Builders of small indexing, packaging and assembly machines need a compact three-phase permanent-magnet servo motor for horizontal axes, driven by a separate 230 V drive. It starts and stops many times a minute, drives pulleys or couplings, and must turn smoothly at low speed. No holding brake is needed. Machine fitters bolt it on from behind its flange, so the four screws must stay within reach. Some buyers will add a standard lip seal.

The maker is a small motor works. Its lathes hold grade 7 at flange diameters, and it has few hands for joining windings. This is a middle-priced product.

| Subject | Target or limit |
|---|---|
| Volume | 5,000 a year |
| Torque | 1.1 N m lasting at stall, 4 N m peak |
| Speed and power | 6,000 rpm, 380 W |
| Rotor inertia | at most 1.1 kg cm² |
| Radial load, middle of shaft end | 600 N to 1,000 rpm, 430 N at 3,000, 340 N at 6,000; a fifth of it axially |
| Bearing life at those loads | 20,000 h |
| Flange | 85 mm square, four M6 on a 100 mm circle, pilot 80 j6, at most 3 mm high |
| Shaft end | 14 k6 x 30 mm, smooth, M5 centre thread |
| Feedback | SinCos, 1,024 periods a turn, 7 to 12 V |
| Connectors | two straight M23 receptacles, 8 power and 12 signal contacts |
| Length behind mounting face | at most 155 mm |
| Height over connectors | at most 135 mm |
| Body | within the flange's square |
| Mass | at most 2.7 kg |
| Protection | IP41 at the bare shaft, IP54 elsewhere |
| Winding | insulation class F, overheating reported to the drive |

# The design

## What the shaft load asks

The radial load acts 15 mm from the shaft's shoulder. With the front bearing's centre 28 mm behind the load and the rear one 57 mm further back, the front bearing takes 600 × 85/57 = 895 N and the rear one 295 N. The half-kilogram rotor adds 3 N at the front.

A 6004 has a catalogue rating of 9.95 kN. Its life at 1,000 rpm is (9,950/898)³ = 1,360 million turns, or 22,700 h. At 3,000 rpm, 430 × 85/57 and the rotor's 3 N make 644 N, for 20,500 h; at 6,000 rpm, 510 N leave 20,600 h. Axial load and preload reach 0.23 of the radial load; a C3 bearing's life suffers only above about 0.3. The margin is thin: with the bearings only 55 mm apart, 3,000 rpm would leave 19,800 h.

The shaft is weakest in the 13.4 mm undercut at its shoulder: 600 N × 15 mm / 236 mm³ = 38 MPa, or 84 with a notch factor of 2.2; C45 endures about 250 in rotating bending.

## Filling an 85 mm square

| Choice | Taken | Rejected | Why it loses |
|---|---|---|---|
| Wall round the stator | the painted stack itself | 4 mm aluminium tube | iron ends at radius 38.5; with a 3.1 mm yoke, the slots lose 2.7 of their 12.1 mm depth |
| Winding | one coil on each of 12 teeth | overlapping coils in 24 slots | each end spans about 24 mm and crosses other phases; a tooth coil's end crosses 6.7 mm |
| Front bearing | 6004 | 6003 (6.37 kN) | 5,900 h at 600 N |
| | | 6204 | its circlip groove, 49.5 across, leaves 1 mm to the coil insulation |
| Rear housing | extruded | die-cast | 1° of draft over 59 mm costs 1 mm a side |
| Encoder | hollow shaft, sprung arm | solid shaft and coupling | a 20 mm coupling makes the motor longer than 155 mm |

A channel runs along each corner of the body. It leaves 6.7 mm round each mounting screw's axis, enough for an M6 head and its key. The eight lobes beside the channels carry the motor's own screws and pins.

## Torque from 31 mm of iron

Eight poles face twelve teeth, each 6.2 mm wide. Each coil has 45 wires of 0.6 mm on each flank, and four coils in series make a phase. I estimate 28 V per 1,000 rpm and 0.42 N m per ampere hot. At 6,000 rpm that is just under 170 V, within the drive's 230 V. The lasting torque takes 1.1/0.42 = 2.6 A, or 9.2 A/mm² in the wire. The peak takes about 10.5 A, since the iron begins to saturate.

Neighbouring coils stay about 3 mm apart, and the slot mouths are 2.6 mm wide for the winding needle. Both ends of every coil are soldered into a ring-shaped board, which joins the phases and the star. No loose coil ends are left to be joined by hand.

Creepage from coil to iron is 2.5 mm at the stack's ends. Towards the tooth tips, a liner that ended on the tooth's flank would leave about 2.1 mm, and varnish would have to help. Each slot liner therefore reaches 1.5 mm further there, folded under the tips: 2.1 + 1.5 mm, less 0.3 mm lost inside the fold, make 3.3 mm.

Magnets sit in two rows, staggered by 7.5°. Eight poles and twelve slots cog every 15°, so the rows oppose each other. The price is 3.4 % of torque (cos 15° electrical). A glass bandage 0.3 mm thick holds the magnets: eight at 40 N each give 51 N of hoop tension, or 11 MPa over a 15.2 mm row.

## Keeping a 0.7 mm running gap

Loose sheets cannot centre a shield. A steel ring therefore closes each end of the stack, and both rings are ground from the stator's bore, to 80 H7 and 35 ±0.05 mm overall. Each shield has a spigot for this register. Spigot play and seat position add up to about 0.08 mm off centre.

The front bearing locates the rotor, between a shoulder and circlip outside and a collar and snap ring inside. The rear 6201 slides, preloaded with 50 N by a wave washer on a selected shim. An inward push of 120 N exceeds that preload, so the circlip and snap ring carry the rest.

## Encoder, connectors and leads

The encoder sits on the shaft's 1:10 taper. Its spring arm accepts 0.5 mm of axial offset; I estimate that the tolerances add up to 0.4. Slots in the arm set the commutation angle.

The receptacles stand 30.2 mm apart on a milled seat. Their screw holes are blind, so water cannot pass the gaskets. Power leads keep to the front and signal leads to the rear, each bundle with a loop so that its latching plug can be drawn. Earth has its own screw in the rear shield. Three thermistors, one on each phase, trip at 130 °C.

## How the pieces are made

| Piece | Material | Process | What it asks of the shape |
|---|---|---|---|
| Front and rear shield, cover | A380 | die-cast, machined (the pilot's last cut by an outside shop), painted | draft, even walls, stock on fitted faces |
| Feedback housing | 6063-T6 | extruded, sawn, milled, painted | one section throughout |
| Stator and rotor laminations | M400-50A | stamped | 310,000 of each a year repay progressive dies |
| Stator end ring | DC01 | stamped, ground on the stack | grinding stock |
| Slot liner | PET | die-cut, folded hot | one developed strip |
| End insulator | PA6-GF30 V0 | moulded | draws both ways |
| Coil | enamelled copper | needle-wound | open slot mouth |
| Connection board | FR4 | etched, routed | buried tracks |
| Shaft | C45 | turned, knurled, ground | centre holes |
| Rotor end plate | 5052-H32 | stamped | flat |

Bearings, magnets, bandage, encoder, receptacles, seals and fasteners are bought.

## Assembly and service

1. Bond the stator, grind its rings, insulate, wind, solder on the board and varnish.
2. Press the rotor core on the shaft; add magnets and bandage, then balance.
3. Press the rotor into the front shield's bearing.
4. Lower the stator over it on a guided slide, because the magnets would snatch it.
5. Add shim, washer and rear shield, and draw everything together with four M4 screws from the front.
6. Screw on the wired housing, plug in the winding leads, fit the encoder and close the cover.

The housing has its own four screws, so encoder and leads can be reached while the rotor stays enclosed. A new encoder needs its angle set again.

## Check against the brief

| Target | Verdict |
|---|---|
| 5,000 a year | tooling suits it; winding time for 60,000 coils to be worked out |
| 1.1 and 4 N m | to be tested; heat at 9.2 A/mm², 13 in one phase at the worst standstill, decides |
| 6,000 rpm, 380 W | winding's voltage drop to be worked out, power to be tested |
| Frequent starts | heat to be worked out from the buyer's cycle, not known yet |
| Smooth running | to be tested |
| Inertia | estimated 0.93 kg cm², to be tested |
| Shaft loads, 20,000 h | stress met; life just met by calculation, with 20,500 h at 3,000 rpm as the least, and to be tested |
| Flange | 85 square, 100 circle and 2 mm pilot height met; pilot fit met: the maker's lathe holds no better than j7 (+0.018/−0.012 mm), so an outside shop finishes the pilot to j6 (+0.012/−0.007 mm), at extra cost |
| Screws within reach | met: 6.7 mm for a 5 mm head radius |
| Shaft end | met: smooth, 14 k6 x 30 mm, M5 |
| Feedback, connectors | met: 1,024 periods, 7 to 12 V; 8 and 12 contacts |
| Length | met, 142.5 of 155 mm |
| Height | met, 119.4 of 135 mm |
| Body in the square | met as drawn, both 85 mm |
| Mass | met: rated 2.36 kg; the pieces' estimates add up to 0.1 kg more, still under 2.7 |
| IP41, IP54 | to be tested; the stack relies on varnish and paint, and its bare joints with the shields need a sealant, not in the model yet |
| Lip seal | seat for 20 x 30 x 5 met; at 6.3 m/s the shaft must be hardened under the lip, and isn't yet |
| Class F, overheating | thermistors fitted; insulation class and trip to be tested |
| Middle price | not costed; quotes needed before release |

Two more weak spots stay open. Flats for the tie screws leave the pilot only about half its circle; buyers must say whether that will do. Without a brake, the shaft coasts when power is cut, and its pulley can draw in a hand; the manual must warn of this and call for a screwed-on guard over pulley or coupling, which buyers have yet to confirm.

design.py (build123d, millimetres) builds the pieces and their assembly, and ends with product, the parts list, where each made piece names the folder of its shop programs. Its other words: bodies: what moves as one, the first standing still; joins: how the copies of a body hold; joints: a tree, each at 0 in the pose drawn; flexible: thin and springy; cables: drawn only; order: each copy with the way it comes from, and how far; show: about six seconds of the product at work; stands: false if it is held, hung or bolted down; mounted: what a wall, door or bench holds; in_place: wound, tied or threaded where it sits; yearly: how many are made in a year; spec: the ratings, loads, sizes and flows of such a product; drives: what moves each axis; tolerances: datums, sizes and fits that matter, by piece. Part 1 of 2:

FILE: design.py
"""Three-phase permanent-magnet servo motor, 85 mm flange, 1.1 N m, with SinCos encoder and two M23 receptacles."""

import functools
import math

from build123d import *


# Body section: a square with a channel in each corner, which leaves eight lobes
SIDE = 85
HALF = SIDE / 2
CHANNEL_MOUTH = 27
CHANNEL_LEAN = 12
CHANNEL_R = 5
LOBE_R = 4
LOBE_OUT, LOBE_ASIDE = 37.5, 22.5
SCREW_PLACES = [(a * LOBE_OUT, b * LOBE_ASIDE) for a, b in ((1, 1), (-1, 1), (-1, -1), (1, -1))]
HOUSING_SCREW_PLACES = [(y, x) for x, y in SCREW_PLACES]
PIN_PLACES = HOUSING_SCREW_PLACES[::2]
M4_CLEAR = 4.5
PIN_D, PIN_WALL, PIN_L = 4, 0.5, 40
PIN_CLEAR, PIN_HOLE_DEPTH = 4.2, 6  # the pins clock the rear shield, and with it the encoder, to the winding

# Lengths, and where each section begins behind the mounting face
SHEET = 0.5
END_RING_T = 2  # a ring closes each end of the stack, under its paint
STATOR_SHEETS = 62
IRON_L = STATOR_SHEETS * SHEET
FRONT_L, STACK_L, REAR_L, HOUSING_L, COVER_L = 22.5, IRON_L + 2 * END_RING_T, 19.5, 59, 6.5
STACK_X = FRONT_L
IRON_X = STACK_X + END_RING_T
IRON_END = IRON_X + IRON_L
REAR_X = STACK_X + STACK_L
HOUSING_X = REAR_X + REAR_L
COVER_X = HOUSING_X + HOUSING_L

# Each shield is centred by a spigot in an end ring of the stack, 80 H7/g8: 0.01 to 0.09 of play
STACK_REGISTER_D = 80
STACK_SPIGOT_D, STACK_SPIGOT_H = STACK_REGISTER_D - 0.03, 1.7
STACK_TOLERANCE = 0.05  # plus or minus, over the rings' ground faces

# Die castings
DRAFT, CORE_DRAFT = 1, 2.5
STOCK = 0.5
WALL = 2.5
RIB, RIB_BLEND = 2, 0.6
CAST_R = 1
LEAD_IN, EDGE = 0.5, 0.3
CORED_D, CORED_DEPTH = 3, 8
FRONT_LOBE_CORE_D, REAR_LOBE_CORE_DEPTH = 6, 11.5
WINDING_ROOM_D = 77.5

# Flange: IEC 60072 FF100, with an 80 pilot and four holes for M6
FLANGE_T, FLANGE_R = 11.5, 6
BOLT_CIRCLE, BOLT_HOLE = 100, 7
PILOT_D, PILOT_H, PILOT_FLAT = 80, 2, 37
FLAT_RELIEF = 0.3
OUTER_GROOVE = (25, 33, 0.7)  # inner radius, outer radius, floor
INNER_GROOVE = (18.3, 23, 3)
GROOVE_RIB_TOP = 1.3
SEAL_SEAT_D, SEAL_SEAT_FLOOR = 30, 4.5  # takes the optional lip seal, 20 x 30 x 5, to ISO 6194-1
SEAL_STOP_D = 28.6  # lets the opened shaft circlip pass
POCKET_W, POCKET_DEPTH = 8.5, 10
TIE_SEAT_D, TIE_SEAT_X, TIE_L = 7.5, 14.5, 50  # the screws' length

# Bearings: 6004 locates the rotor, 6201 floats against a wave washer
FRONT_BEARING, FRONT_BEARING_X = (20, 27, 42, 12), 6.5  # bore, inner ring, outside, width
REAR_BEARING, REAR_BEARING_X = (12, 18.4, 32, 10), 64.5  # 57 between the bearings' centres give the front one its 20,000 h
FRONT_BEARING_END = FRONT_BEARING_X + FRONT_BEARING[3]
REAR_BEARING_END = REAR_BEARING_X + REAR_BEARING[3]
FRONT_SEAT_D, REAR_SEAT_D = FRONT_BEARING[2], REAR_BEARING[2] + 0.01  # K6 and H6
JOURNAL_PRESS, JOURNAL_OVER = 0.005, 1  # both journals are k5, for bearings with C3 clearance
FRONT_HUB_D, FRONT_HUB_END, SHOULDER_RELIEF_D, SHOULDER_RELIEF = 48.4, 21.8, 37, 0.5
FRONT_FLOOR, FRONT_RIB_TOP = 3.5, 13
KEEPER_GROOVE_D, KEEPER_SLOT, KEEPER_T = 44.5, 1.85, 1.75  # DIN 472
SNAP_GROOVE_D, SNAP_SLOT, SNAP_T = 19, 1.3, 1.2  # DIN 471
WAVE_OD, WAVE_ID, WAVE_T = 31.6, 26.4, 0.4
WAVE_H, WAVE_PRESS = 1.6, 0.2  # its room, and how far it is drawn into ring and shim; it is 3 high when free
SHIM = (22, 32, 0.5)  # DIN 988: bore, outside, thickness; it sets the wave washer's room and keeps it off the aluminium

# Rear shield, measured from its front face
REAR_FLOOR, REAR_RIB_TOP, REAR_RIBS = 14, 12, range(90, 360, 60)
REAR_HUB_D, REAR_HUB_START, REAR_LIP_D = 38, 5.5, 24
REAR_SEAT_END = REAR_BEARING_END + WAVE_H + SHIM[2] - REAR_X
REGISTER_D, REGISTER_DEPTH = 76, 2
SPIGOT_D, SPIGOT_H, SPIGOT_BORE = REGISTER_D - 0.06, 1.5, 71  # H8/f8
POST_TOP = REAR_L + SPIGOT_H
POST_D, POST_R, POST_FOOT = 8, 30.5, REAR_RIB_TOP
ARM_ANGLES, EARTH_ANGLE = (150, 330), 120
WINDOW_PLAY = 0.5
O_RING_BORE, O_RING_CORD = 77, 1.5
O_GROOVE_D, O_GROOVE_W, O_GROOVE_DEPTH = O_RING_BORE + O_RING_CORD, 2, 1.15

# Feedback housing and cover
HOUSING_BORE, SCREW_WAY_D, SCREW_PORT_D, PORT_THREAD_DEPTH = 75, 4, 3.3, 10
HOUSING_SCREW_L, HEAD_ROOM_D, HEAD_ROOM_DEPTH = 60, 6, 6
SEAT_W, SEAT_DEPTH = 29, 0.3
POWER_X, FEEDBACK_X = 89.8, 120
RECEPTACLE_HOLE, RECEPTACLE_SCREWS = 20, 20
SEAT_THREAD_DEPTH, SEAT_DRILL_DEPTH = 3.9, 4.6  # blind, so that no water gets past the gaskets
COVER_POCKET_FLOOR, COVER_POCKET_W, COVER_EDGE_R = 2.5, 8.4, 0.8
COVER_SCREW_L = 10

# Stator: 12 slots, a coil on each tooth
SLOTS = 12
STATOR_BORE = 46
TOOTH_W, TOOTH_ROOT, SLOT_FLOOR, SLOT_R = 6.2, 24.8, 36.9, 0.6
SLOT_MOUTH, TIP_END = 2.6, 24
MARK_W, MARK_DEPTH, MARK_HEIGHT = 3, 0.4, 35.7
LINER_T, LINER_R, LINER_FOLD = 0.25, 0.4, 1.4  # folded that far under each tooth tip, for 3.3 of creepage
CUFF = 2.3  # the liners stand out of the iron, for 2.5 of creepage
LINER_L = IRON_L + 2 * CUFF
INSULATOR_T, INSULATOR_H, INSULATOR_PLAY, FOOT_H, SKIRT_L = 1, 6, 0.1, 2.5, 3
FLANGE_H = 4.5
KEY_ANGLES, KEY_W = (120, 210, 330), 3  # keys on the insulator's wall centre and clock the connection board
SADDLE_W, SADDLE_H, SADDLE_R = TOOTH_W + 2 * LINER_T, 1.3, 1.2
WIRE, OVER_ENAMEL, WIRE_PITCH = 0.6, 0.64, 0.68  # IEC 60317, grade 1
LAYER_TURNS = (12, 11, 11, 10.5)  # 45 wires on each flank; the upper layers keep clear of the start lead
COIL_START, COIL_T = 26.8, OVER_ENAMEL + (len(LAYER_TURNS) - 1) * WIRE_PITCH
COIL_LEAD = 5  # degrees of a bend in which the wire begins to climb
COIL_ALONG, COIL_ACROSS = IRON_L + 2 * (FOOT_H + SADDLE_H - SADDLE_R), SADDLE_W - 2 * SADDLE_R
BOARD_T, SOLDER_END = 1.6, 0.9
TAIL_OUT = FOOT_H + INSULATOR_H + BOARD_T + SOLDER_END  # both ends of a coil reach through the connection board
COIL_TAIL = (IRON_L + COIL_ALONG) / 2 + TAIL_OUT
COIL_FIRST = (-(SADDLE_W + OVER_ENAMEL) / 2, IRON_L / 2 + TAIL_OUT, OVER_ENAMEL / 2)
COIL_LAST = (SADDLE_W / 2 + COIL_T - OVER_ENAMEL / 2, COIL_FIRST[1], COIL_FIRST[2] + WIRE_PITCH * sum(n * (-1) ** k for k, n in enumerate(LAYER_TURNS)))

# Rotor: 8 poles in two staggered rows
POLES = 8
ROTOR_SHEETS = 62
ROTOR_L = ROTOR_SHEETS * SHEET
ROTOR_X = STACK_X + (STACK_L - ROTOR_L) / 2
CORE_AF, CORE_BORE = 37, 22
KNURL_PRESS = 0.06  # the knurl is drawn plain; its crests stand about 0.3 over the bore's size
MAGNET_D, MAGNET_W, MAGNET_L = 44, 14, 15.2  # the gap between the rows takes up the pack's tolerance
MAGNET_PLAY, POLE_RIB_H, POLE_RIB_R = 0.1, 0.9, 0.25  # each magnet lies between two ribs of the core
LIGHTENING_D, LIGHTENING_R = 4, 15  # under the middle of each pole, where little flux runs
STAGGER = 7.5
POLE_ANGLES = [STAGGER / 2 + (k + 0.5) * 360 / POLES for k in range(POLES)]
MAGNET_PLACES = [(ROTOR_X + row * (ROTOR_L - MAGNET_L), angle - row * STAGGER) for row in (0, 1) for angle in POLE_ANGLES]
BANDAGE_T = 0.3
END_PLATE_D, END_PLATE_T = 45, 2  # the rims stand over the bandage, and guard it on its way into the stator
BALANCE_HOLES, BALANCE_D, BALANCE_R = 8, 5, 17  # each takes up to 4.5 g mm of balancing putty
ROTOR_PIN_D, ROTOR_PIN_WALL, ROTOR_PIN_L, ROTOR_PIN_R = 3, 0.6, 35, 15
ROTOR_PIN_PLACES = [(ROTOR_PIN_R, 0), (-ROTOR_PIN_R, 0)]
PACK_X, PACK_L = ROTOR_X - END_PLATE_T, ROTOR_L + 2 * END_PLATE_T

# Shaft: end 14 k6 x 30 to IEC 60072, with an M5 centre hole
SHAFT_END_D, SHAFT_END_L, SHOULDER_X = 14, 30, -0.5
TIP_X = SHOULDER_X - SHAFT_END_L
TIP_CHAMFER = 0.8
UNDERCUT_L, UNDERCUT_DEPTH, UNDERCUT_R, UNDERCUT_RAMP = 2.5, 0.3, 0.6, 15  # DIN 509 E at the shoulder
COLLAR_D, REAR_COLLAR_D = 25, 16
TAPER_D, TAPER_X, TAPER_L, TAPER = 10, 81, 10, 0.1  # the encoder's 1:10 cone
TAIL_X = TAPER_X + TAPER_L
CENTRE_THREAD, CENTRE_DEPTH, CENTRE_MOUTH = 5, 12.5, 7  # thread and depth
TAIL_THREAD, TAIL_DEPTH, TAIL_MOUTH = 4, 9, 5.5
THREAD_RUN_OUT, CENTRE_ANGLE = 3, 60

# Encoder, measured from the face of its posts
ENCODER_X = REAR_X + POST_TOP
ENCODER_D, ENCODER_FRONT, ENCODER_RIM, ENCODER_BACK = 48, 5.5, 28, 35
ENCODER_BOSS_D, ENCODER_BOSS_H = 22, 1.5
ENCODER_HUB_D, ENCODER_WEB, DISC_Z = 14, 17.5, 22
ARM_T, ARM_W, ARM_BEAM_W = 0.2, 18, 4
PORT_R = 16.5

# Connection board: it joins the coils in three phases and a star, and carries both sockets
BOARD_X = IRON_END + FOOT_H + INSULATOR_H
BOARD_D, BOARD_BORE, NOTCH_PLAY, NOTCH_R = 74.6, 44, 0.1, 0.5
TAIL_HOLE, POLE_HOLE, POLE_PIN, POLE_PITCH = 0.9, 1.4, 1.1, 5
SOCKET_X = BOARD_X + BOARD_T
SOCKET_PHASES = "UWV"  # pins 1 to 3 of the winding socket: each outer pin stands over the first coil of its own phase

# Latching connectors: thickness, width and height of each socket
WINDING_SOCKET, WINDING_R, WINDING_ANGLE = (5.8, 15.4, 16), 32.6, 45
SENSOR_SOCKET, SENSOR_R, SENSOR_ANGLE = (4.6, 7.4, 16), 33, 15
ENCODER_SOCKET = (7.6, 12.6, 11)
SHROUD, PLUG_NOSE, PLUG_GRIP, PLUG_PLAY = 0.8, 7, 8, 0.1
CATCH_H, CATCH_BELOW, LATCH_W, LATCH_T = 0.6, 3, 3, 0.9
SENSOR_PITCH, SENSOR_FOOT = 2.5, 1.9

# Wiring
LUG_T, LUG_BARREL, LUG_L, LUG_HEADING = 0.75, 3.3, 10, -120
POST_SCREW_L, POST_WASHER = 6, (7, 0.5)  # outside, thickness
THERMISTOR, THERMISTOR_TEETH, THERMISTOR_R = (10, 3.2, 2.4), (330, 300, 270), 33.6  # length, width, thickness; one coil of each phase, at the star's end
SENSOR_LEAD_X, LINK_R, RETURN_R = BOARD_X - 1, 34.3, 31.8
POWER_LOOP_X, SIGNAL_LOOP_X = 106, 134  # each bundle makes a loop, so that its plug can be drawn
BUNDLE_D, TIE_W, TIE_T, TIE_HEAD = 3.6, 2.5, 1, (5, 3.6, 4.7)

# M23 x 1 receptacles, for plugs with 8 power and 12 signal contacts
BASE_W, BASE_T, BASE_R = 25.5, 2.5, 2.7
GASKET_T, GASKET_FITTED = 0.5, 0.4
THREAD_D, SHELL_BORE, SHELL_THROAT = 23, 20.4, 18
POWER_H, POWER_THREAD, POWER_COLLAR_D, POWER_COLLAR_H, FLUTES = 34.3, (21, 29), 24.4, 17.5, 20
FEEDBACK_H, FEEDBACK_THREAD = 23.5, (14.5, 22.5)
INSERT_FOOT, INSERT_DEPTH, PIN_BELOW_RIM = 7, 11, 2.5  # the inserts' depths
BASE_Z = SIDE - SEAT_DEPTH + GASKET_FITTED

ON_BASE = (Align.CENTER, Align.CENTER, Align.MIN)
UNDER_TOP = (Align.CENTER, Align.CENTER, Align.MAX)


def polar(radius, angle):
    return radius * math.cos(math.radians(angle)), radius * math.sin(math.radians(angle))


def turned(point, angle):
    (x, y), (c, s) = point, polar(1, angle)
    return x * c - y * s, x * s + y * c


def slope(angle):
    return math.tan(math.radians(angle))


def rounded(corners, plane=Plane.XY):
    """A face through corners (x, y) or (x, y, radius)."""
    with BuildSketch() as face:
        with BuildLine():
            Polyline([c[:2] for c in corners], close=True)
        make_face()
        for radius in {c[2] for c in corners if len(c) > 2}:
            spots = [Vector(c[:2]) for c in corners if c[2:] == (radius,)]
            fillet([v for v in face.vertices() if any((Vector(v) - spot).length < 1e-4 for spot in spots)], radius)
    return plane * face.sketch


def half_section(corners):
    """A face through corners (radius, z), to be revolved about z."""
    return rounded(corners, Plane.XZ)


def annular_room(inner, outer, mouth, floor, draft):
    """The half section of a cored ring groove: inner to outer at its mouth, narrowing to a rounded floor."""
    lean = abs(floor - mouth) * slope(draft)
    return half_section([(inner, mouth), (inner + lean, floor, CAST_R), (outer - lean, floor, CAST_R), (outer, mouth)])


def rib_section(inner, outer, root, top, angle):
    """A radial rib's section across its thickness, and the way it runs."""
    lean = abs(top - root) * slope(CORE_DRAFT)
    across = Plane(origin=(*polar(inner, angle), 0), x_dir=(*polar(1, angle + 90), 0), z_dir=(*polar(1, angle), 0))
    return rounded([(-RIB / 2 - lean, root), (RIB / 2 + lean, root), (RIB / 2, top), (-RIB / 2, top)], across), outer - inner, across.z_dir


def ribbed_room(inner, outer, mouth, floor, rib_top, angles, draft=CORE_DRAFT):
    """What a core leaves hollow: a ring groove with radial ribs on its floor, blended all round."""
    with BuildPart(mode=Mode.PRIVATE) as ribs:
        for angle in angles:
            extrude(*rib_section(inner - 1, outer + 1, floor + math.copysign(1, floor - mouth), rib_top, angle))
        fillet(ribs.edges().filter_by_position(Axis.Z, rib_top, rib_top).group_by(SortBy.LENGTH)[-1], RIB_BLEND)
    with BuildPart(mode=Mode.PRIVATE) as room:
        revolve(annular_room(inner, outer, mouth, floor, draft), Axis.Z)
        add(ribs.part, mode=Mode.SUBTRACT)
        fillet(room.edges(Select.NEW), RIB_BLEND)
    return room.part


def body_corners():
    root = (CHANNEL_MOUTH + HALF * slope(CHANNEL_LEAN)) / (1 + slope(CHANNEL_LEAN))
    channel = [((HALF, CHANNEL_MOUTH), LOBE_R), ((root, root), CHANNEL_R), ((CHANNEL_MOUTH, HALF), LOBE_R)]
    return [(*turned(point, quarter), radius) for quarter in range(0, 360, 90) for point, radius in channel]


def body_section(z=0):
    return rounded(body_corners(), Plane.XY.offset(z))


def screw_pockets(z):
    """Four pockets round the screw heads, open to the sides."""
    with BuildSketch(Plane.XY.offset(z)) as pockets:
        with Locations([(x + math.copysign(POCKET_W, x), y) for x, y in SCREW_PLACES]):
            SlotCenterToCenter(2 * POCKET_W, POCKET_W)
    return pockets.sketch


def o_ring_groove(face):
    inner, outer = (O_GROOVE_D - O_GROOVE_W) / 2, (O_GROOVE_D + O_GROOVE_W) / 2
    return half_section([(inner, face - O_GROOVE_DEPTH), (outer, face - O_GROOVE_DEPTH), (outer, face + O_GROOVE_DEPTH), (inner, face + O_GROOVE_DEPTH)])


def blind_hole(d, face, depth, way=1, thread=None, thread_depth=0, mouth=None, sink=90):
    """The half section of a drilled hole with its point, from the face at z along way; tapped and countersunk if given."""
    top = (thread or d) / 2
    wall = [(mouth / 2, 0), (top, (mouth / 2 - top) / slope(sink / 2))] if mouth else [(top, 0)]
    wall += [(top, thread_depth), (d / 2, thread_depth)] if thread else []
    wall += [(d / 2, depth), (0, depth + d / 2 / slope(70)), (0, 0)]
    return half_section([(r, face + way * z) for r, z in wall])


def holes(section, places):
    with BuildPart() as hole:
        revolve(section, Axis.Z)
    return [Pos(*place) * hole.part for place in places]


def core_pins(places, face, way, d=CORED_D, depth=CORED_DEPTH):
    """Short tapered leads, cast where a hole is drilled afterwards."""
    tip = d / 2 - depth * slope(CORE_DRAFT)
    return holes(half_section([(0, face), (d / 2, face), (tip, face + way * depth), (0, face + way * depth)]), places)


# ---- Shields, housing and cover: z runs along the shaft, from the front to the rear


@functools.cache
def front_shield_casting():
    """As cast, parted at the back of the flange, with stock on the faces that fit."""
    back, top, seat_r, stop_r = FRONT_L + STOCK, FRONT_L + STACK_SPIGOT_H + STOCK, FRONT_SEAT_D / 2 - STOCK, SEAL_STOP_D / 2 - STOCK
    tie_angles = [math.degrees(math.atan2(y, x)) for x, y in SCREW_PLACES]
    with BuildPart() as casting:
        with BuildSketch(Plane.XY.offset(FLANGE_T)):
            RectangleRounded(SIDE, SIDE, FLANGE_R)
        extrude(amount=-FLANGE_T - STOCK, taper=DRAFT)
        extrude(body_section(FLANGE_T), back - FLANGE_T, dir=(0, 0, 1), taper=DRAFT)
        with Locations((0, 0, -PILOT_H)):
            Cone(PILOT_D / 2 + STOCK - 0.1, PILOT_D / 2 + STOCK, PILOT_H - STOCK, align=ON_BASE)
        with Locations((0, 0, back)):
            Cone(STACK_SPIGOT_D / 2 + STOCK, STACK_SPIGOT_D / 2 + STOCK - 0.1, STACK_SPIGOT_H, align=ON_BASE)
        # the pilot's flats, which clear the tie screws
        with BuildSketch(Plane.XY.offset(FLAT_RELIEF)):
            with Locations([Location(polar(PILOT_FLAT, a), a) for a in tie_angles]):
                Rectangle(PILOT_D, PILOT_D / 2, align=(Align.MIN, Align.CENTER))
            Circle(PILOT_D / 2 + STOCK + 0.1, mode=Mode.INTERSECT)
        extrude(amount=-PILOT_H - FLAT_RELIEF, mode=Mode.SUBTRACT)
        extrude(screw_pockets(POCKET_DEPTH), POCKET_DEPTH + PILOT_H, dir=(0, 0, -1), taper=-DRAFT, mode=Mode.SUBTRACT)
        # the two ring grooves of the front face, the inner one with four ribs
        revolve(annular_room(*OUTER_GROOVE[:2], -PILOT_H, OUTER_GROOVE[2], 8), Axis.Z, mode=Mode.SUBTRACT)
        add(ribbed_room(*INNER_GROOVE[:2], -PILOT_H, INNER_GROOVE[2], GROOVE_RIB_TOP, range(45, 360, 90), 4), mode=Mode.SUBTRACT)
        # the room for the coil ends, and the ribbed bearing hub
        add(ribbed_room(FRONT_HUB_D / 2, WINDING_ROOM_D / 2, top, FRONT_FLOOR, FRONT_RIB_TOP, range(0, 360, 45)), mode=Mode.SUBTRACT)
        revolve(half_section([
            (0, -PILOT_H), (SEAL_SEAT_D / 2 - 0.3, -PILOT_H), (SEAL_SEAT_D / 2 - 0.6, SEAL_SEAT_FLOOR - STOCK), (stop_r + 0.1, SEAL_SEAT_FLOOR - STOCK),
            (stop_r - 0.1, FRONT_BEARING_X + STOCK), (seat_r - 0.2, FRONT_BEARING_X + STOCK, 0.6), (seat_r + 0.25, FRONT_HUB_END + STOCK),
            (FRONT_HUB_D / 2 + 1, FRONT_HUB_END + STOCK), (FRONT_HUB_D / 2 + 1, top), (0, top)]), Axis.Z, mode=Mode.SUBTRACT)
        add(core_pins(bolt_places(), -STOCK, 1, BOLT_HOLE - 0.4, FLANGE_T + STOCK), mode=Mode.SUBTRACT)
        add(core_pins(SCREW_PLACES, POCKET_DEPTH, 1, TIE_SEAT_D - 1, TIE_SEAT_X - STOCK - POCKET_DEPTH), mode=Mode.SUBTRACT)
        add(core_pins(SCREW_PLACES, back, -1, M4_CLEAR - STOCK, back - TIE_SEAT_X - 1), mode=Mode.SUBTRACT)
        add(core_pins(HOUSING_SCREW_PLACES, back, -1, FRONT_LOBE_CORE_D, back - WALL), mode=Mode.SUBTRACT)
    return casting.part


def bolt_places():
    return [polar(BOLT_CIRCLE / 2, angle) for angle in range(45, 360, 90)]


def spigot_cut(face, way, d=SPIGOT_D, height=SPIGOT_H):
    """The half section of what is milled away round a spigot, which stands on the joint face at z."""
    r, tip = d / 2, face + way * height
    return half_section([(r, face), (SIDE, face), (SIDE, tip + way), (0, tip + way), (0, tip), (r - EDGE, tip), (r, tip - way * EDGE)])


def make_front_shield():
    seat_r, groove_r = FRONT_SEAT_D / 2, KEEPER_GROOVE_D / 2
    with BuildPart() as shield:
        add(front_shield_casting())
        revolve(spigot_cut(FRONT_L, 1, STACK_SPIGOT_D, STACK_SPIGOT_H), Axis.Z, mode=Mode.SUBTRACT)
        # mounting face and pilot
        revolve(half_section([(PILOT_D / 2, 0), (SIDE, 0), (SIDE, -PILOT_H), (PILOT_D / 2 - EDGE, -PILOT_H), (PILOT_D / 2, EDGE - PILOT_H)]), Axis.Z, mode=Mode.SUBTRACT)
        # seal seat and its stop, bearing seat, the groove of its circlip and the hub's end
        revolve(half_section([
            (0, -PILOT_H), (SEAL_SEAT_D / 2 + EDGE, -PILOT_H), (SEAL_SEAT_D / 2, EDGE - PILOT_H), (SEAL_SEAT_D / 2, SEAL_SEAT_FLOOR),
            (SEAL_STOP_D / 2, SEAL_SEAT_FLOOR), (SEAL_STOP_D / 2, FRONT_BEARING_X - SHOULDER_RELIEF),
            (SHOULDER_RELIEF_D / 2, FRONT_BEARING_X - SHOULDER_RELIEF), (SHOULDER_RELIEF_D / 2, FRONT_BEARING_X), (seat_r, FRONT_BEARING_X),
            (seat_r, FRONT_BEARING_END), (groove_r, FRONT_BEARING_END), (groove_r, FRONT_BEARING_END + KEEPER_SLOT), (seat_r, FRONT_BEARING_END + KEEPER_SLOT),
            (seat_r, FRONT_HUB_END - LEAD_IN), (seat_r + LEAD_IN, FRONT_HUB_END), (FRONT_HUB_D / 2 + 1, FRONT_HUB_END),
            (FRONT_HUB_D / 2 + 1, FRONT_L + 1), (0, FRONT_L + 1)]), Axis.Z, mode=Mode.SUBTRACT)
        with Locations(bolt_places()):
            Cylinder(BOLT_HOLE / 2, FLANGE_T, align=ON_BASE, mode=Mode.SUBTRACT)
        with Locations(SCREW_PLACES):
            Cylinder(TIE_SEAT_D / 2, TIE_SEAT_X, align=ON_BASE, mode=Mode.SUBTRACT)
            Cylinder(M4_CLEAR / 2, FRONT_L, align=ON_BASE, mode=Mode.SUBTRACT)
    return shield.part


def post_places():
    return [polar(POST_R, angle) for angle in (*ARM_ANGLES, EARTH_ANGLE)]


@functools.cache
def rear_shield_casting():
    """As cast, parted at its front face."""
    mouth, top, back, seat_r = -STACK_SPIGOT_H - STOCK, POST_TOP + STOCK, REAR_L + STOCK, REAR_BEARING[2] / 2 - STOCK
    with BuildPart() as casting:
        extrude(body_section(-STOCK), back + STOCK, dir=(0, 0, 1), taper=DRAFT)
        with Locations((0, 0, mouth)):
            Cone(STACK_SPIGOT_D / 2 + STOCK - 0.1, STACK_SPIGOT_D / 2 + STOCK, STACK_SPIGOT_H, align=ON_BASE)
        with Locations((0, 0, back)):
            Cone(SPIGOT_D / 2 + STOCK, SPIGOT_D / 2 + STOCK - 0.1, SPIGOT_H, align=ON_BASE)
        # the room for the coil ends, the ribbed bearing hub, and the recess behind the wall
        add(ribbed_room(REAR_HUB_D / 2, WINDING_ROOM_D / 2, mouth, REAR_FLOOR, REAR_RIB_TOP, REAR_RIBS), mode=Mode.SUBTRACT)
        revolve(annular_room(REAR_HUB_D / 2, SPIGOT_BORE / 2, top, REAR_FLOOR + WALL, 4), Axis.Z, mode=Mode.SUBTRACT)
        revolve(half_section([
            (0, mouth), (REAR_HUB_D / 2 + 1, mouth), (REAR_HUB_D / 2 + 1, REAR_HUB_START), (seat_r + 0.25, REAR_HUB_START), (seat_r - 0.15, REAR_SEAT_END - STOCK, 0.6),
            (REAR_LIP_D / 2, REAR_SEAT_END - STOCK), (REAR_LIP_D / 2 + 0.3, POST_TOP - STOCK), (REAR_HUB_D / 2 + 1, POST_TOP - STOCK), (REAR_HUB_D / 2 + 1, top), (0, top)]),
            Axis.Z, mode=Mode.SUBTRACT)
        # posts for the encoder's torque arm and the earth lug, and the windows of the two sockets
        r = POST_D / 2
        add(holes(half_section([
            (0, POST_FOOT), (r - 0.8, POST_FOOT), (r - 0.5, REAR_FLOOR, RIB_BLEND), (r + 0.7, REAR_FLOOR),
            (r + 0.7, REAR_FLOOR + WALL), (r, REAR_FLOOR + WALL, RIB_BLEND), (r - 0.3, top), (0, top)]), post_places()))
        for (thick, width, _), radius, angle in ((WINDING_SOCKET, WINDING_R, WINDING_ANGLE), (SENSOR_SOCKET, SENSOR_R, SENSOR_ANGLE)):
            with BuildSketch(Plane.XY.offset(REAR_FLOOR)):
                with Locations(Location(polar(radius - CATCH_H / 2, angle), angle)):
                    RectangleRounded(thick + CATCH_H + 2 * WINDOW_PLAY, width + 2 * WINDOW_PLAY, CAST_R)
            extrude(amount=top - REAR_FLOOR, taper=-CORE_DRAFT, mode=Mode.SUBTRACT)
        add(core_pins(HOUSING_SCREW_PLACES, -STOCK, 1, PIN_CLEAR - 0.4, REAR_LOBE_CORE_DEPTH), mode=Mode.SUBTRACT)
        add(core_pins(SCREW_PLACES, -STOCK, 1), mode=Mode.SUBTRACT)
        add(core_pins(SCREW_PLACES, back, -1), mode=Mode.SUBTRACT)
    return casting.part


def make_rear_shield():
    seat_r = REAR_SEAT_D / 2
    with BuildPart() as shield:
        add(rear_shield_casting())
        revolve(spigot_cut(0, -1, STACK_SPIGOT_D, STACK_SPIGOT_H), Axis.Z, mode=Mode.SUBTRACT)
        revolve(spigot_cut(REAR_L, 1), Axis.Z, mode=Mode.SUBTRACT)
        revolve(o_ring_groove(REAR_L), Axis.Z, mode=Mode.SUBTRACT)
        revolve(half_section([(0, REAR_HUB_START), (seat_r + LEAD_IN, REAR_HUB_START), (seat_r, REAR_HUB_START + LEAD_IN), (seat_r, REAR_SEAT_END), (0, REAR_SEAT_END)]), Axis.Z, mode=Mode.SUBTRACT)
        # M4 for the tie screws; M3 for the housing's screws, the torque arm and the earth lug
        with Locations(SCREW_PLACES):
            Cylinder(4 / 2, REAR_L, align=ON_BASE, mode=Mode.SUBTRACT)
        with Locations(*post_places(), *HOUSING_SCREW_PLACES):
            Cylinder(3 / 2, POST_TOP, align=ON_BASE, mode=Mode.SUBTRACT)
        add(holes(blind_hole(PIN_CLEAR, 0, PIN_HOLE_DEPTH, mouth=PIN_CLEAR + 2 * EDGE), PIN_PLACES), mode=Mode.SUBTRACT)
    return shield.part


def receptacle_screw_places(centre):
    return [(centre + a * RECEPTACLE_SCREWS / 2, b * RECEPTACLE_SCREWS / 2) for a in (-1, 1) for b in (-1, 1)]


def housing_profile():
    """As extruded: the side lobes have ports for the cover screws, and the housing's own screws pass through the others."""
    with BuildSketch() as profile:
        add(body_section())
        Circle(HOUSING_BORE / 2, mode=Mode.SUBTRACT)
        with Locations(SCREW_PLACES):
            Circle(SCREW_PORT_D / 2, mode=Mode.SUBTRACT)
        with Locations(HOUSING_SCREW_PLACES):
            Circle(SCREW_WAY_D / 2, mode=Mode.SUBTRACT)
    return profile.sketch


def make_feedback_housing():
    with BuildPart() as housing:
        extrude(housing_profile(), HOUSING_L, dir=(0, 0, 1))
        # a register at each end
        for face, way in ((0, 1), (HOUSING_L, -1)):
            r = REGISTER_D / 2
            revolve(half_section([(0, face), (r + EDGE, face), (r, face + way * EDGE), (r, face + way * REGISTER_DEPTH), (0, face + way * REGISTER_DEPTH)]), Axis.Z, mode=Mode.SUBTRACT)
        # at the rear, room for the heads of its screws, and M4 for the cover
        with Locations([(*place, HOUSING_L) for place in HOUSING_SCREW_PLACES]):
            Cylinder(HEAD_ROOM_D / 2, HEAD_ROOM_DEPTH, align=UNDER_TOP, mode=Mode.SUBTRACT)
        with Locations([(*place, HOUSING_L) for place in SCREW_PLACES]):
            Cylinder(4 / 2, PORT_THREAD_DEPTH, align=UNDER_TOP, mode=Mode.SUBTRACT)
        # the milled seat of the receptacles, with their holes and M2.5 threads
        with Locations((0, HALF, HOUSING_L / 2)):
            Box(SEAT_W, 2 * SEAT_DEPTH, HOUSING_L, mode=Mode.SUBTRACT)
        seat = Plane(origin=(0, HALF - SEAT_DEPTH, 0), x_dir=(0, 0, 1), z_dir=(0, 1, 0))
        centres = [x - HOUSING_X for x in (POWER_X, FEEDBACK_X)]
        with BuildSketch(seat):
            with Locations([(centre, 0) for centre in centres]):
                Circle(RECEPTACLE_HOLE / 2)
        extrude(amount=-HALF / 2, mode=Mode.SUBTRACT)
        tapped = holes(blind_hole(2.05, 0, SEAT_DRILL_DEPTH, -1, 2.5, SEAT_THREAD_DEPTH), [place for centre in centres for place in receptacle_screw_places(centre)])
        add([seat * hole for hole in tapped], mode=Mode.SUBTRACT)
    return housing.part


@functools.cache
def rear_cover_casting():
    """As cast, parted at its joint face."""
    with BuildPart() as casting:
        extrude(body_section(-STOCK), COVER_L + STOCK, dir=(0, 0, 1), taper=DRAFT + 1)
        fillet(casting.faces().sort_by(Axis.Z)[-1].edges(), COVER_EDGE_R)
        with Locations((0, 0, -STOCK)):
            Cone(SPIGOT_D / 2 + STOCK - 0.1, SPIGOT_D / 2 + STOCK, SPIGOT_H, align=UNDER_TOP)
        # the side lobes are cut down for the screw heads
        with BuildSketch(Plane.XY.offset(COVER_POCKET_FLOOR)):
            with Locations([(x + math.copysign(COVER_POCKET_W, x), y + math.copysign(COVER_POCKET_W, y)) for x, y in SCREW_PLACES]):
                RectangleRounded(3 * COVER_POCKET_W, 3 * COVER_POCKET_W, COVER_POCKET_W / 2)
        extrude(amount=COVER_L, taper=-CORE_DRAFT, mode=Mode.SUBTRACT)
        mouth, floor = -SPIGOT_H - STOCK, COVER_L - WALL
        revolve(half_section([(0, mouth), (SPIGOT_BORE / 2, mouth), (SPIGOT_BORE / 2 - 0.4, floor, 1.5), (0, floor)]), Axis.Z, mode=Mode.SUBTRACT)
    return casting.part


def make_rear_cover():
    with BuildPart() as cover:
        add(rear_cover_casting())
        revolve(spigot_cut(0, -1), Axis.Z, mode=Mode.SUBTRACT)
        revolve(o_ring_groove(0), Axis.Z, mode=Mode.SUBTRACT)
        with Locations(SCREW_PLACES):
            Cylinder(M4_CLEAR / 2, COVER_L, align=ON_BASE, mode=Mode.SUBTRACT)
    return cover.part


# ---- Stator


def slot_corners(angle):
    """One slot about its middle line at that angle, open into the bore."""
    half_pitch = 180 / SLOTS
    flank = [(STATOR_BORE / 2 - 1.5, -SLOT_MOUTH / 2), (TIP_END, -SLOT_MOUTH / 2),
             turned((TOOTH_ROOT, TOOTH_W / 2), -half_pitch), (*turned((SLOT_FLOOR, TOOTH_W / 2), -half_pitch), SLOT_R)]
    corners = [*flank, (SLOT_FLOOR / math.cos(math.radians(half_pitch)), 0, SLOT_R), *((c[0], -c[1], *c[2:]) for c in flank[::-1])]
    return [(*turned(c[:2], angle), *c[2:]) for c in corners]


TOOTH_ANGLES = [k * 360 / SLOTS for k in range(SLOTS)]
SLOT_ANGLES = [angle + 180 / SLOTS for angle in TOOTH_ANGLES]


def lamination_corners():
    """The body section with a marking notch in one channel, by which the two packs are turned against each other."""
    def on_wall(height, depth):
        return -(CHANNEL_MOUTH + (HALF - height) * slope(CHANNEL_LEAN) - depth), height

    high, low = MARK_HEIGHT + MARK_W / 2, MARK_HEIGHT - MARK_W / 2
    corners = body_corners()
    return [*corners[:4], on_wall(high, 0), on_wall(high - MARK_DEPTH, MARK_DEPTH), on_wall(low + MARK_DEPTH, MARK_DEPTH), on_wall(low, 0), *corners[4:]]


def stack_section(bore):
    with BuildSketch() as section:
        add(rounded(lamination_corners()))
        Circle(bore / 2, mode=Mode.SUBTRACT)
        with Locations(SCREW_PLACES):
            Circle(M4_CLEAR / 2, mode=Mode.SUBTRACT)
        with Locations(PIN_PLACES):
            Circle(PIN_D / 2, mode=Mode.SUBTRACT)
    return section.sketch


def make_stator_lamination():
    with BuildPart() as lamination:
        with BuildSketch():
            add(stack_section(STATOR_BORE))
            add([rounded(slot_corners(angle)) for angle in SLOT_ANGLES], mode=Mode.SUBTRACT)
        extrude(amount=SHEET)
    return lamination.part


def make_stator_end_ring():
    """Closes the stack at each end; its bore is the shield's register, and its outer face sets the stack's length."""
    with BuildPart() as ring:
        extrude(stack_section(STACK_REGISTER_D), END_RING_T, dir=(0, 0, 1))
    return ring.part


def liner_face(inset, radius):
    """One face of the slot liner, that far off the iron; its edges are folded under the tooth tips."""
    half_pitch, floor, flank = 180 / SLOTS, SLOT_FLOOR - inset, TOOTH_W / 2 + inset
    tip_x, tip_y = turned((TIP_END, -SLOT_MOUTH / 2), half_pitch)
    fold = math.degrees(math.atan2(tip_y - TOOTH_W / 2, TOOTH_ROOT - tip_x))
    inward, aside = turned((-LINER_FOLD, inset), -fold)
    corners = [(TOOTH_ROOT + inward, TOOTH_W / 2 + aside), (TOOTH_ROOT + inset * slope(fold / 2), flank, radius), (floor, flank, radius)]
    side = [(*turned(c[:2], -half_pitch), *c[2:]) for c in corners]
    return [*side, (floor / math.cos(math.radians(half_pitch)), 0, radius), *((c[0], -c[1], *c[2:]) for c in side[::-1])]


def make_slot_liner():
    with BuildPart() as liner:
        extrude(rounded(liner_face(0, LINER_R + LINER_T) + liner_face(LINER_T, LINER_R)[::-1]), LINER_L, dir=(0, 0, 1))
    return liner.part


def make_end_insulator():
    """z = 0 lies just over the liners' ends: a keyed ring wall, with a saddle, a foot and an inner flange for each tooth, and a skirt in each liner."""
    outer, inner = SLOT_FLOOR - LINER_T - INSULATOR_PLAY, COIL_START - INSULATOR_T / 2
    with BuildPart() as insulator:
        with BuildSketch() as ring:
            RegularPolygon(outer + 0.3, SLOTS, major_radius=False, rotation=180 / SLOTS)
            fillet(ring.vertices(), 7)
        extrude(amount=INSULATOR_H, taper=DRAFT)
        with BuildSketch():
            RegularPolygon(outer - 0.9, SLOTS, major_radius=False, rotation=180 / SLOTS)
        extrude(amount=INSULATOR_H, taper=-DRAFT, mode=Mode.SUBTRACT)
        with BuildSketch(Plane.XY.offset(INSULATOR_H)):
            with Locations([Location(polar(outer - 0.3, angle), angle) for angle in KEY_ANGLES]):
                Rectangle(0.9, KEY_W)
        extrude(amount=BOARD_T, taper=DRAFT)
        with BuildPart(mode=Mode.PRIVATE) as tooth:
            saddle = [(-SADDLE_W / 2, 0), (SADDLE_W / 2, 0), (SADDLE_W / 2, SADDLE_H, SADDLE_R), (-SADDLE_W / 2, SADDLE_H, SADDLE_R)]
            extrude(rounded(saddle, Plane.YZ.offset(inner)), outer - COIL_START, dir=(1, 0, 0))
            with BuildSketch():
                with Locations((COIL_START - 0.05, 0)):
                    Rectangle(INSULATOR_T, SADDLE_W + 4.4, align=(Align.MAX, Align.CENTER))
            extrude(amount=FLANGE_H, taper=DRAFT / 2)
            with BuildSketch():
                with Locations((inner, 0)):
                    Rectangle(outer - inner, TOOTH_W - 2 * INSULATOR_PLAY, align=(Align.MIN, Align.CENTER))
            extrude(amount=-FOOT_H, taper=2 * DRAFT)
            near, half_pitch = SADDLE_W / 2 + LINER_R, 180 / SLOTS
            edge = [(outer, near), (outer, outer * slope(half_pitch)), turned((outer, -near), 2 * half_pitch)]
            back = [(outer - 0.9, near), (outer - 0.9, (outer - 0.9) * slope(half_pitch)), turned((outer - 0.9, -near), 2 * half_pitch)]
            extrude(rounded(edge + back[::-1]), SKIRT_L, dir=(0, 0, -1))
        add([Rot(0, 0, angle) * tooth.part for angle in TOOTH_ANGLES])
    return insulator.part


def coil_quarters():
    """Straight, bend radius and pitch of each quarter turn. The layers run out and back; the last bend of one is wider, and steps onto the next."""
    quarters = []
    for layer, turns in enumerate(LAYER_TURNS):
        radius, pitch = SADDLE_R + OVER_ENAMEL / 2 + layer * WIRE_PITCH, WIRE_PITCH * (-1) ** layer
        wound = [[straight, radius, pitch] for straight in (COIL_ALONG, COIL_ACROSS) * round(2 * turns)]
        wound[0][0] = COIL_ALONG - WIRE_PITCH if layer else COIL_TAIL
        wound[-1][1] += WIRE_PITCH * (layer < len(LAYER_TURNS) - 1)
        quarters += wound
    return quarters


def climbing_bend(start, heading, radius, climb):
    """A quarter turn about z that climbs evenly, between two short arcs that lead into the level straights."""
    onward, up, lead = Vector(0, 0, 1).cross(heading), Vector(0, 0, climb), radius * slope(COIL_LEAD / 2)
    end = start + (heading + onward) * radius + up
    apex = start + onward * radius + (heading - onward).normalized() * radius / math.cos(math.radians(45 - COIL_LEAD)) + up / 2
    first, last = start + heading * lead, end - onward * lead
    rising, levelling = (apex - first).normalized(), (last - apex).normalized()
    stations = [(start, heading), (first + rising * lead, rising), (last - levelling * lead, levelling), (end, onward)]
    return [Edge.make_tangent_arc(spot, way, to) for (spot, way), (to, _) in zip(stations, stations[1:])], end, onward


def make_coil():
    """45 turns in four layers, drawn over the enamel, with both ends at the rear; z runs out along the tooth, y along the shaft."""
    here, heading, path = Vector(COIL_FIRST), Vector(0, -1, 0), []
    for straight, radius, pitch in coil_quarters():
        path.append(Edge.make_line(here, here + heading * straight))
        arcs, here, heading = climbing_bend(here + heading * straight, heading, radius, pitch / 4)
        path += arcs
    with BuildPart() as coil:
        with BuildSketch(Plane(origin=COIL_FIRST, z_dir=(0, -1, 0))):
            Circle(OVER_ENAMEL / 2)
        sweep(path=Wire([*path, Edge.make_line(here, here + heading * COIL_TAIL)], sequenced=True), clean=False)
    return coil.part


def tail_places(tooth):
    """Where the start and the end of that tooth's coil pass through the connection board."""
    return [turned((COIL_START + out, across), tooth) for across, _, out in (COIL_FIRST, COIL_LAST)]


def pole_places():
    return [turned((WINDING_R, k * POLE_PITCH), WINDING_ANGLE) for k in (-1, 0, 1)]


def board_outline():
    """A ring, notched for the insulator's keys and the sensor socket."""
    notches = [(SLOT_FLOOR - 1.5, KEY_W, angle) for angle in KEY_ANGLES] + [(SENSOR_R - SENSOR_SOCKET[0] / 2 - NOTCH_R, SENSOR_SOCKET[1], SENSOR_ANGLE)]
    with BuildSketch() as outline:
        Circle(BOARD_D / 2)
        Circle(BOARD_BORE / 2, mode=Mode.SUBTRACT)
        for floor, width, angle in notches:
            with Locations(Location(polar(floor, angle), angle)):
                RectangleRounded(BOARD_BORE, width + 2 * NOTCH_PLAY, NOTCH_R, align=(Align.MIN, Align.CENTER), mode=Mode.SUBTRACT)
    return outline.sketch


def make_connection_board():
    with BuildPart() as board:
        with BuildSketch():
            add(board_outline())
            with Locations([place for tooth in TOOTH_ANGLES for place in tail_places(tooth)]):
                Circle(TAIL_HOLE / 2, mode=Mode.SUBTRACT)
            with Locations(pole_places()):
                Circle(POLE_HOLE / 2, mode=Mode.SUBTRACT)
        extrude(amount=BOARD_T)
    return board.part


# ---- Rotor


def core_corners():
    """Eight seats between ribs, turned by half the stagger against the pin holes, so that a pack laid on its back is staggered."""
    seat, rib, side = CORE_AF / 2, CORE_AF / 2 + POLE_RIB_H, (MAGNET_W + MAGNET_PLAY) / 2
    return [(*turned(corner, angle), POLE_RIB_R) for angle in POLE_ANGLES for corner in ((rib, -side), (seat, -side), (seat, side), (rib, side))]


LIGHTENING_PLACES = [polar(LIGHTENING_R, angle) for angle in POLE_ANGLES]
BALANCE_PLACES = [polar(BALANCE_R, (k + 0.5) * 360 / BALANCE_HOLES) for k in range(BALANCE_HOLES)]


def make_rotor_lamination():
    with BuildPart() as lamination:
        with BuildSketch():
            add(rounded(core_corners()))
            Circle(CORE_BORE / 2, mode=Mode.SUBTRACT)
            with Locations(ROTOR_PIN_PLACES):
                Circle(ROTOR_PIN_D / 2, mode=Mode.SUBTRACT)
            with Locations(LIGHTENING_PLACES):
                Circle(LIGHTENING_D / 2, mode=Mode.SUBTRACT)
        extrude(amount=SHEET / 2, both=True)
    return lamination.part


def make_rotor_end_plate():
    with BuildPart() as plate:
        with BuildSketch():
            Circle(END_PLATE_D / 2)
            Circle(CORE_BORE / 2, mode=Mode.SUBTRACT)
            with Locations(ROTOR_PIN_PLACES):
                Circle(ROTOR_PIN_D / 2, mode=Mode.SUBTRACT)
            with Locations(BALANCE_PLACES):
                Circle(BALANCE_D / 2, mode=Mode.SUBTRACT)
        extrude(amount=END_PLATE_T)
    return plate.part


def shaft_outline(stock=0.0):
    """Radius and station along the shaft from its tip to its tail, with that stock on the faces that are ground."""
    end, front, rear = SHAFT_END_D / 2 + stock, (FRONT_BEARING[0] + JOURNAL_PRESS) / 2 + stock, (REAR_BEARING[0] + JOURNAL_PRESS) / 2 + stock
    knurl, collar, rear_collar = (CORE_BORE + KNURL_PRESS) / 2, COLLAR_D / 2, REAR_COLLAR_D / 2
    cone, tail = TAPER_D / 2 + stock, (TAPER_D - TAPER * TAPER_L) / 2 + stock
    journal_end = REAR_BEARING_END + JOURNAL_OVER
    return [
        (SHAFT_END_D / 2 - TIP_CHAMFER, TIP_X), (end, TIP_X + TIP_CHAMFER + stock), (end, SHOULDER_X),
        (front - stock - LEAD_IN, SHOULDER_X), (front, SHOULDER_X + LEAD_IN + stock), (front, FRONT_BEARING_END),
        (collar - EDGE, FRONT_BEARING_END), (collar, FRONT_BEARING_END + EDGE), (collar, PACK_X),
        (knurl, PACK_X), (knurl, PACK_X + PACK_L), (knurl - LEAD_IN, PACK_X + PACK_L + 1), (rear_collar, PACK_X + PACK_L + 1), (rear_collar, REAR_BEARING_X),
        (rear, REAR_BEARING_X), (rear, journal_end - stock), (rear - stock - LEAD_IN, journal_end + LEAD_IN), (cone, journal_end + LEAD_IN),
        (cone, TAPER_X), (tail + TAPER / 2 * EDGE, TAIL_X - EDGE - stock), (tail - stock - EDGE, TAIL_X)]


def undercut():
    """From the shaft end down a ramp and round the root into the shoulder."""
    start, root = SHOULDER_X - UNDERCUT_L, SHAFT_END_D / 2 - UNDERCUT_DEPTH
    return [(SHAFT_END_D / 2, start), (root, start + UNDERCUT_DEPTH / slope(UNDERCUT_RAMP)), (root, SHOULDER_X, UNDERCUT_R)]


def make_shaft():
    tip, chamfer_end, _, *beyond = shaft_outline()
    with BuildPart() as shaft:
        revolve(half_section([(0, TIP_X), tip, chamfer_end, *undercut(), *beyond, (0, TAIL_X)]), Axis.Z)
        with BuildSketch(Plane.XY.offset(FRONT_BEARING_X)):  # the snap ring's groove
            Circle(COLLAR_D / 2)
            Circle(SNAP_GROOVE_D / 2, mode=Mode.SUBTRACT)
        extrude(amount=-SNAP_SLOT, mode=Mode.SUBTRACT)
        revolve(blind_hole(4.2, TIP_X, CENTRE_DEPTH + THREAD_RUN_OUT, 1, CENTRE_THREAD, CENTRE_DEPTH, CENTRE_MOUTH, CENTRE_ANGLE), Axis.Z, mode=Mode.SUBTRACT)
        revolve(blind_hole(3.3, TAIL_X, TAIL_DEPTH + THREAD_RUN_OUT, -1, TAIL_THREAD, TAIL_DEPTH, TAIL_MOUTH, CENTRE_ANGLE), Axis.Z, mode=Mode.SUBTRACT)
    return shaft.part


# ---- Bought pieces


def make_magnet():
    with BuildPart() as magnet:
        with BuildSketch() as loaf:
            Circle(MAGNET_D / 2)
            with Locations((CORE_AF / 2, 0)):
                Rectangle(MAGNET_W, MAGNET_W, align=(Align.MIN, Align.CENTER), mode=Mode.INTERSECT)
            chamfer(loaf.vertices().group_by(Axis.X)[0], EDGE)
        extrude(amount=MAGNET_L)
    return magnet.part


def make_tube(bore, outside, length, edge=0.0):
    with BuildPart() as tube:
        with BuildSketch():
            Circle(outside / 2)
            Circle(bore / 2, mode=Mode.SUBTRACT)
        extrude(amount=length)
        if edge:
            chamfer(tube.edges().filter_by(GeomType.CIRCLE), edge)
    return tube.part


def make_bandage():
    # the tape's turns are drawn as one tube
    return make_tube(MAGNET_D, MAGNET_D + 2 * BANDAGE_T, ROTOR_L)


def ball_track(bearing):
    """Radius of the balls' circle, and of a ball."""
    bore, _, outside, _ = bearing
    return (bore + outside) / 4, 0.145 * (outside - bore)


def make_inner_ring(bearing):
    bore, inner, _, width = bearing
    track, ball = ball_track(bearing)
    with BuildPart() as ring:
        add(make_tube(bore, inner, width, 0.3))
        with Locations((0, 0, width / 2)):
            Torus(track, ball + 0.02, mode=Mode.SUBTRACT)
    return ring.part


def make_outer_ring(bearing):
    # balls, cage and both shields are drawn as part of the ring
    _, inner, outside, width = bearing
    with BuildPart() as ring:
        add(make_tube(inner + 0.6, outside, width, EDGE))
        with Locations((0, 0, width / 2)):
            Torus(*ball_track(bearing))
    return ring.part

def make_bearing_keeper():
    outer, lug, back, hole, gap = KEEPER_GROOVE_D / 2, 5.9, 4.1, 2.5, 7.1
    reach, across = outer - lug + hole, gap / 2 + hole
    turn = math.asin(across / reach)
    with BuildPart() as ring:
        with BuildSketch() as flat:
            Circle(outer + back)
            with Locations((0, -0.2 * back)):
                Circle(outer - 0.8 * back, mode=Mode.SUBTRACT)
            with Locations(Rot(0, 0, math.degrees(turn)) * Pos(-gap / 4, -outer)):
                Rectangle(2 * hole + gap / 2, 2 * lug)
            mirror(about=Plane.YZ)
            Circle(outer, mode=Mode.INTERSECT)
            Rectangle(gap, 2 * outer, align=(Align.CENTER, Align.MAX), mode=Mode.SUBTRACT)
            fillet(flat.vertices(), 0.2 * back)
            with Locations([(side * across, -reach * math.cos(turn)) for side in (-1, 1)]):
                Circle(hole / 2, mode=Mode.SUBTRACT)
        extrude(amount=KEEPER_T)
    return ring.part


def make_snap_ring():
    inner, lug, back, hole, gap = SNAP_GROOVE_D / 2, 4, 2.6, 2, 3.6
    across = (gap + lug) / 2
    with BuildPart() as ring:
        with BuildSketch() as flat:
            with Locations((0, 0.2 * back)):
                Circle(inner + 0.8 * back)
            with Locations((-across, -0.6 * inner), (across, -0.6 * inner)):
                Rectangle(lug, inner + lug, align=(Align.CENTER, Align.MAX))
            Circle(inner + lug, mode=Mode.INTERSECT)
            Circle(inner, mode=Mode.SUBTRACT)
            Rectangle(gap, inner + 2 * lug, align=(Align.CENTER, Align.MAX), mode=Mode.SUBTRACT)
            fillet(flat.vertices(), 0.15 * back)
            down = math.sqrt((inner + lug - hole) ** 2 - across**2)
            with Locations((-across, -down), (across, -down)):
                Circle(hole / 2, mode=Mode.SUBTRACT)
        extrude(amount=SNAP_T)
    return ring.part


def make_wave_washer():
    def crest_line(radius):
        wave = (WAVE_H - WAVE_T) / 2 + WAVE_PRESS
        return Edge.make_spline([(*polar(radius, a), wave + wave * math.cos(math.radians(3 * a))) for a in range(0, 360, 10)], periodic=True)

    with BuildPart() as washer:
        extrude(Face.make_surface_from_curves(crest_line(WAVE_ID / 2), crest_line(WAVE_OD / 2)), WAVE_T, dir=(0, 0, 1))
    return washer.part


def make_shim():
    return make_tube(*SHIM)


def make_spring_pin(d, wall, length):
    """As driven in; free, it is 0.3 to 0.7 wider than its hole."""
    with BuildPart() as pin:
        Cylinder(d / 2, length, align=ON_BASE)
        chamfer(pin.edges().filter_by(GeomType.CIRCLE), wall / 2)
        Cylinder(d / 2 - wall, length, align=ON_BASE, mode=Mode.SUBTRACT)
        with Locations((0, -d / 2)):
            Box(0.12 * d, d, length, align=ON_BASE, mode=Mode.SUBTRACT)
    return pin.part


def make_o_ring():
    with BuildPart() as ring:
        Torus(O_GROOVE_D / 2, O_RING_CORD / 2)
    return ring.part


def make_cap_screw(d, length):
    head_d, key = {3: (5.5, 2.5), 4: (7, 3)}[d]
    with BuildPart() as screw:
        revolve(half_section([(0, -length), (0.38 * d, -length), (d / 2, 0.12 * d - length), (d / 2, 0), (head_d / 2, 0), (head_d / 2, 0.9 * d), (head_d / 2 - 0.1 * d, d), (0, d)]), Axis.Z)
        with BuildSketch(Plane.XY.offset(d)):
            RegularPolygon(key / 2, 6, major_radius=False)
        extrude(amount=-0.55 * d, mode=Mode.SUBTRACT)
    return screw.part


def make_pan_screw(d, length):
    head_d, head_h = {2.5: (5, 2.1), 3: (5.6, 2.4), 4: (8, 3.1)}[d]
    with BuildPart() as screw:
        revolve(half_section([(0, -length), (0.38 * d, -length), (d / 2, 0.12 * d - length), (d / 2, 0), (head_d / 2, 0), (head_d / 2, head_h, 0.5 * head_h), (0, head_h)]), Axis.Z)
        with BuildSketch(Plane.XY.offset(head_h)):
            Rectangle(d, 0.24 * d)
            Rectangle(0.24 * d, d)
        extrude(amount=-0.6 * head_h, mode=Mode.SUBTRACT)
    return screw.part


def make_post_screw():
    # the captive washer's teeth are left off
    washer_d, washer_t = POST_WASHER
    with BuildPart() as screw:
        with Locations((0, 0, washer_t)):
            add(make_pan_screw(3, POST_SCREW_L))
        Cylinder(washer_d / 2, washer_t, align=ON_BASE)
    return screw.part


def thread_crests(start, end):
    # the M23 x 1 thread is drawn as rings
    crest, root = THREAD_D / 2, THREAD_D / 2 - 0.55
    return [point for k in range(round(end - start)) for point in ((root, start + k), (crest, start + k + 0.4), (crest, start + k + 0.6))] + [(root, end)]


def shell_bore(height):
    """From the rim down the inside of a receptacle's shell, to its spigot in the housing."""
    spigot = RECEPTACLE_HOLE / 2 - 0.15
    return [(SHELL_BORE / 2, height), (SHELL_BORE / 2, INSERT_FOOT), (SHELL_THROAT / 2, INSERT_FOOT), (SHELL_THROAT / 2, -2.5), (spigot - 0.3, -2.5), (spigot, -2.2), (spigot, 0)]


def base_outline(hole):
    with BuildSketch() as base:
        RectangleRounded(BASE_W, BASE_W, BASE_R)
        Circle(hole / 2, mode=Mode.SUBTRACT)
        with Locations(receptacle_screw_places(0)):
            Circle(2.7 / 2, mode=Mode.SUBTRACT)
    return base.sketch


def screw_reliefs():
    with BuildSketch(Plane.XY.offset(BASE_T)) as reliefs:
        with Locations(receptacle_screw_places(0)):
            Circle(2.6)
    return reliefs.sketch


def make_power_shell():
    collar, neck = POWER_COLLAR_D / 2, THREAD_D / 2 - 0.5
    with BuildPart() as shell:
        revolve(half_section([
            *shell_bore(POWER_H), (collar, 0), (collar, POWER_COLLAR_H), (collar - 0.5, POWER_COLLAR_H + 0.5), (collar - 0.5, POWER_COLLAR_H + 1.2),
            (neck + 0.3, POWER_COLLAR_H + 1.4), (neck + 0.3, POWER_THREAD[0] - 0.3), *thread_crests(*POWER_THREAD), (neck, POWER_THREAD[1] + 0.3),
            (neck, POWER_H - 0.3), (neck - 0.3, POWER_H)]), Axis.Z)
        extrude(base_outline(SHELL_BORE), BASE_T)
        with BuildSketch(Plane.XY.offset(BASE_T)):
            with PolarLocations(collar + 0.9, FLUTES, start_angle=45):
                Circle(1.5)
        extrude(amount=POWER_COLLAR_H - BASE_T - 0.3, mode=Mode.SUBTRACT)
        extrude(screw_reliefs(), POWER_COLLAR_H, mode=Mode.SUBTRACT)
    return shell.part


def make_feedback_shell():
    neck, ring = THREAD_D / 2 - 0.5, THREAD_D / 2 + 0.8
    with BuildPart() as shell:
        revolve(half_section([
            *shell_bore(FEEDBACK_H), (neck + 0.4, 0), (neck + 0.4, 4.8), (ring, 5.3), (ring, 7.4), (neck + 0.3, 8), (neck + 0.3, 8.6), (ring - 0.3, 9), (ring - 0.3, 10), (neck + 0.3, 10.4),
            (neck + 0.3, 11), (ring - 0.2, 11.4), (ring - 0.2, 12.6), (neck, 13.2), (neck, FEEDBACK_THREAD[0] - 0.3), *thread_crests(*FEEDBACK_THREAD),
            (neck, FEEDBACK_H - 0.3), (neck - 0.3, FEEDBACK_H)]), Axis.Z)
        extrude(base_outline(SHELL_BORE), BASE_T)
        with BuildSketch(Plane.XY.offset(BASE_T)):  # spanner flats, above the screws
            with PolarLocations(THREAD_D / 2, 4, start_angle=45):
                Rectangle(2, THREAD_D / 2, align=(Align.MIN, Align.CENTER))
        extrude(amount=5.7, mode=Mode.SUBTRACT)
        extrude(screw_reliefs(), FEEDBACK_THREAD[0] - BASE_T, mode=Mode.SUBTRACT)
    return shell.part


POWER_PINS = [polar(6, 35 + a) for a in (-95, -30, 30, 95)]  # earth, U, V, W
BRAKE_PINS = [polar(6, 215 + a) for a in (-42, -14, 14, 42)]  # not wired without a brake
FEEDBACK_PINS = [polar(6.3, 5 + 40 * k) for k in range(9)] + [polar(2.4, 65 + 120 * k) for k in range(3)]


def make_insert(height, pins):
    """The insulator of a receptacle, with its collar and coding key; pins: diameter and places."""
    with BuildPart() as insert:
        with Locations((0, 0, INSERT_FOOT)):
            Cylinder(SHELL_BORE / 2, height - INSERT_FOOT - 0.3, align=ON_BASE)
        with BuildSketch(Plane.XY.offset(height - INSERT_DEPTH)):
            Circle(SHELL_BORE / 2 - 0.6)
            with Locations((SHELL_BORE / 2, 0)):
                Rectangle(3.4, 2, mode=Mode.SUBTRACT)
        extrude(amount=INSERT_DEPTH, mode=Mode.SUBTRACT)
        for d, places in pins:
            with Locations(places):
                Cylinder(d / 2, height, align=ON_BASE, mode=Mode.SUBTRACT)
    return insert.part


def make_contact(d, height):
    """A pin with its crimp barrel under the insert."""
    tip, foot = height - PIN_BELOW_RIM, INSERT_FOOT - 3
    with BuildPart() as contact:
        revolve(half_section([(0, foot), (d / 2 + 0.4, foot), (d / 2 + 0.4, INSERT_FOOT), (d / 2, INSERT_FOOT), (d / 2, tip, 0.4 * d), (0, tip)]), Axis.Z)
    return contact.part


def make_gasket():
    with BuildPart() as gasket:
        extrude(base_outline(RECEPTACLE_HOLE), GASKET_T)
    return gasket.part
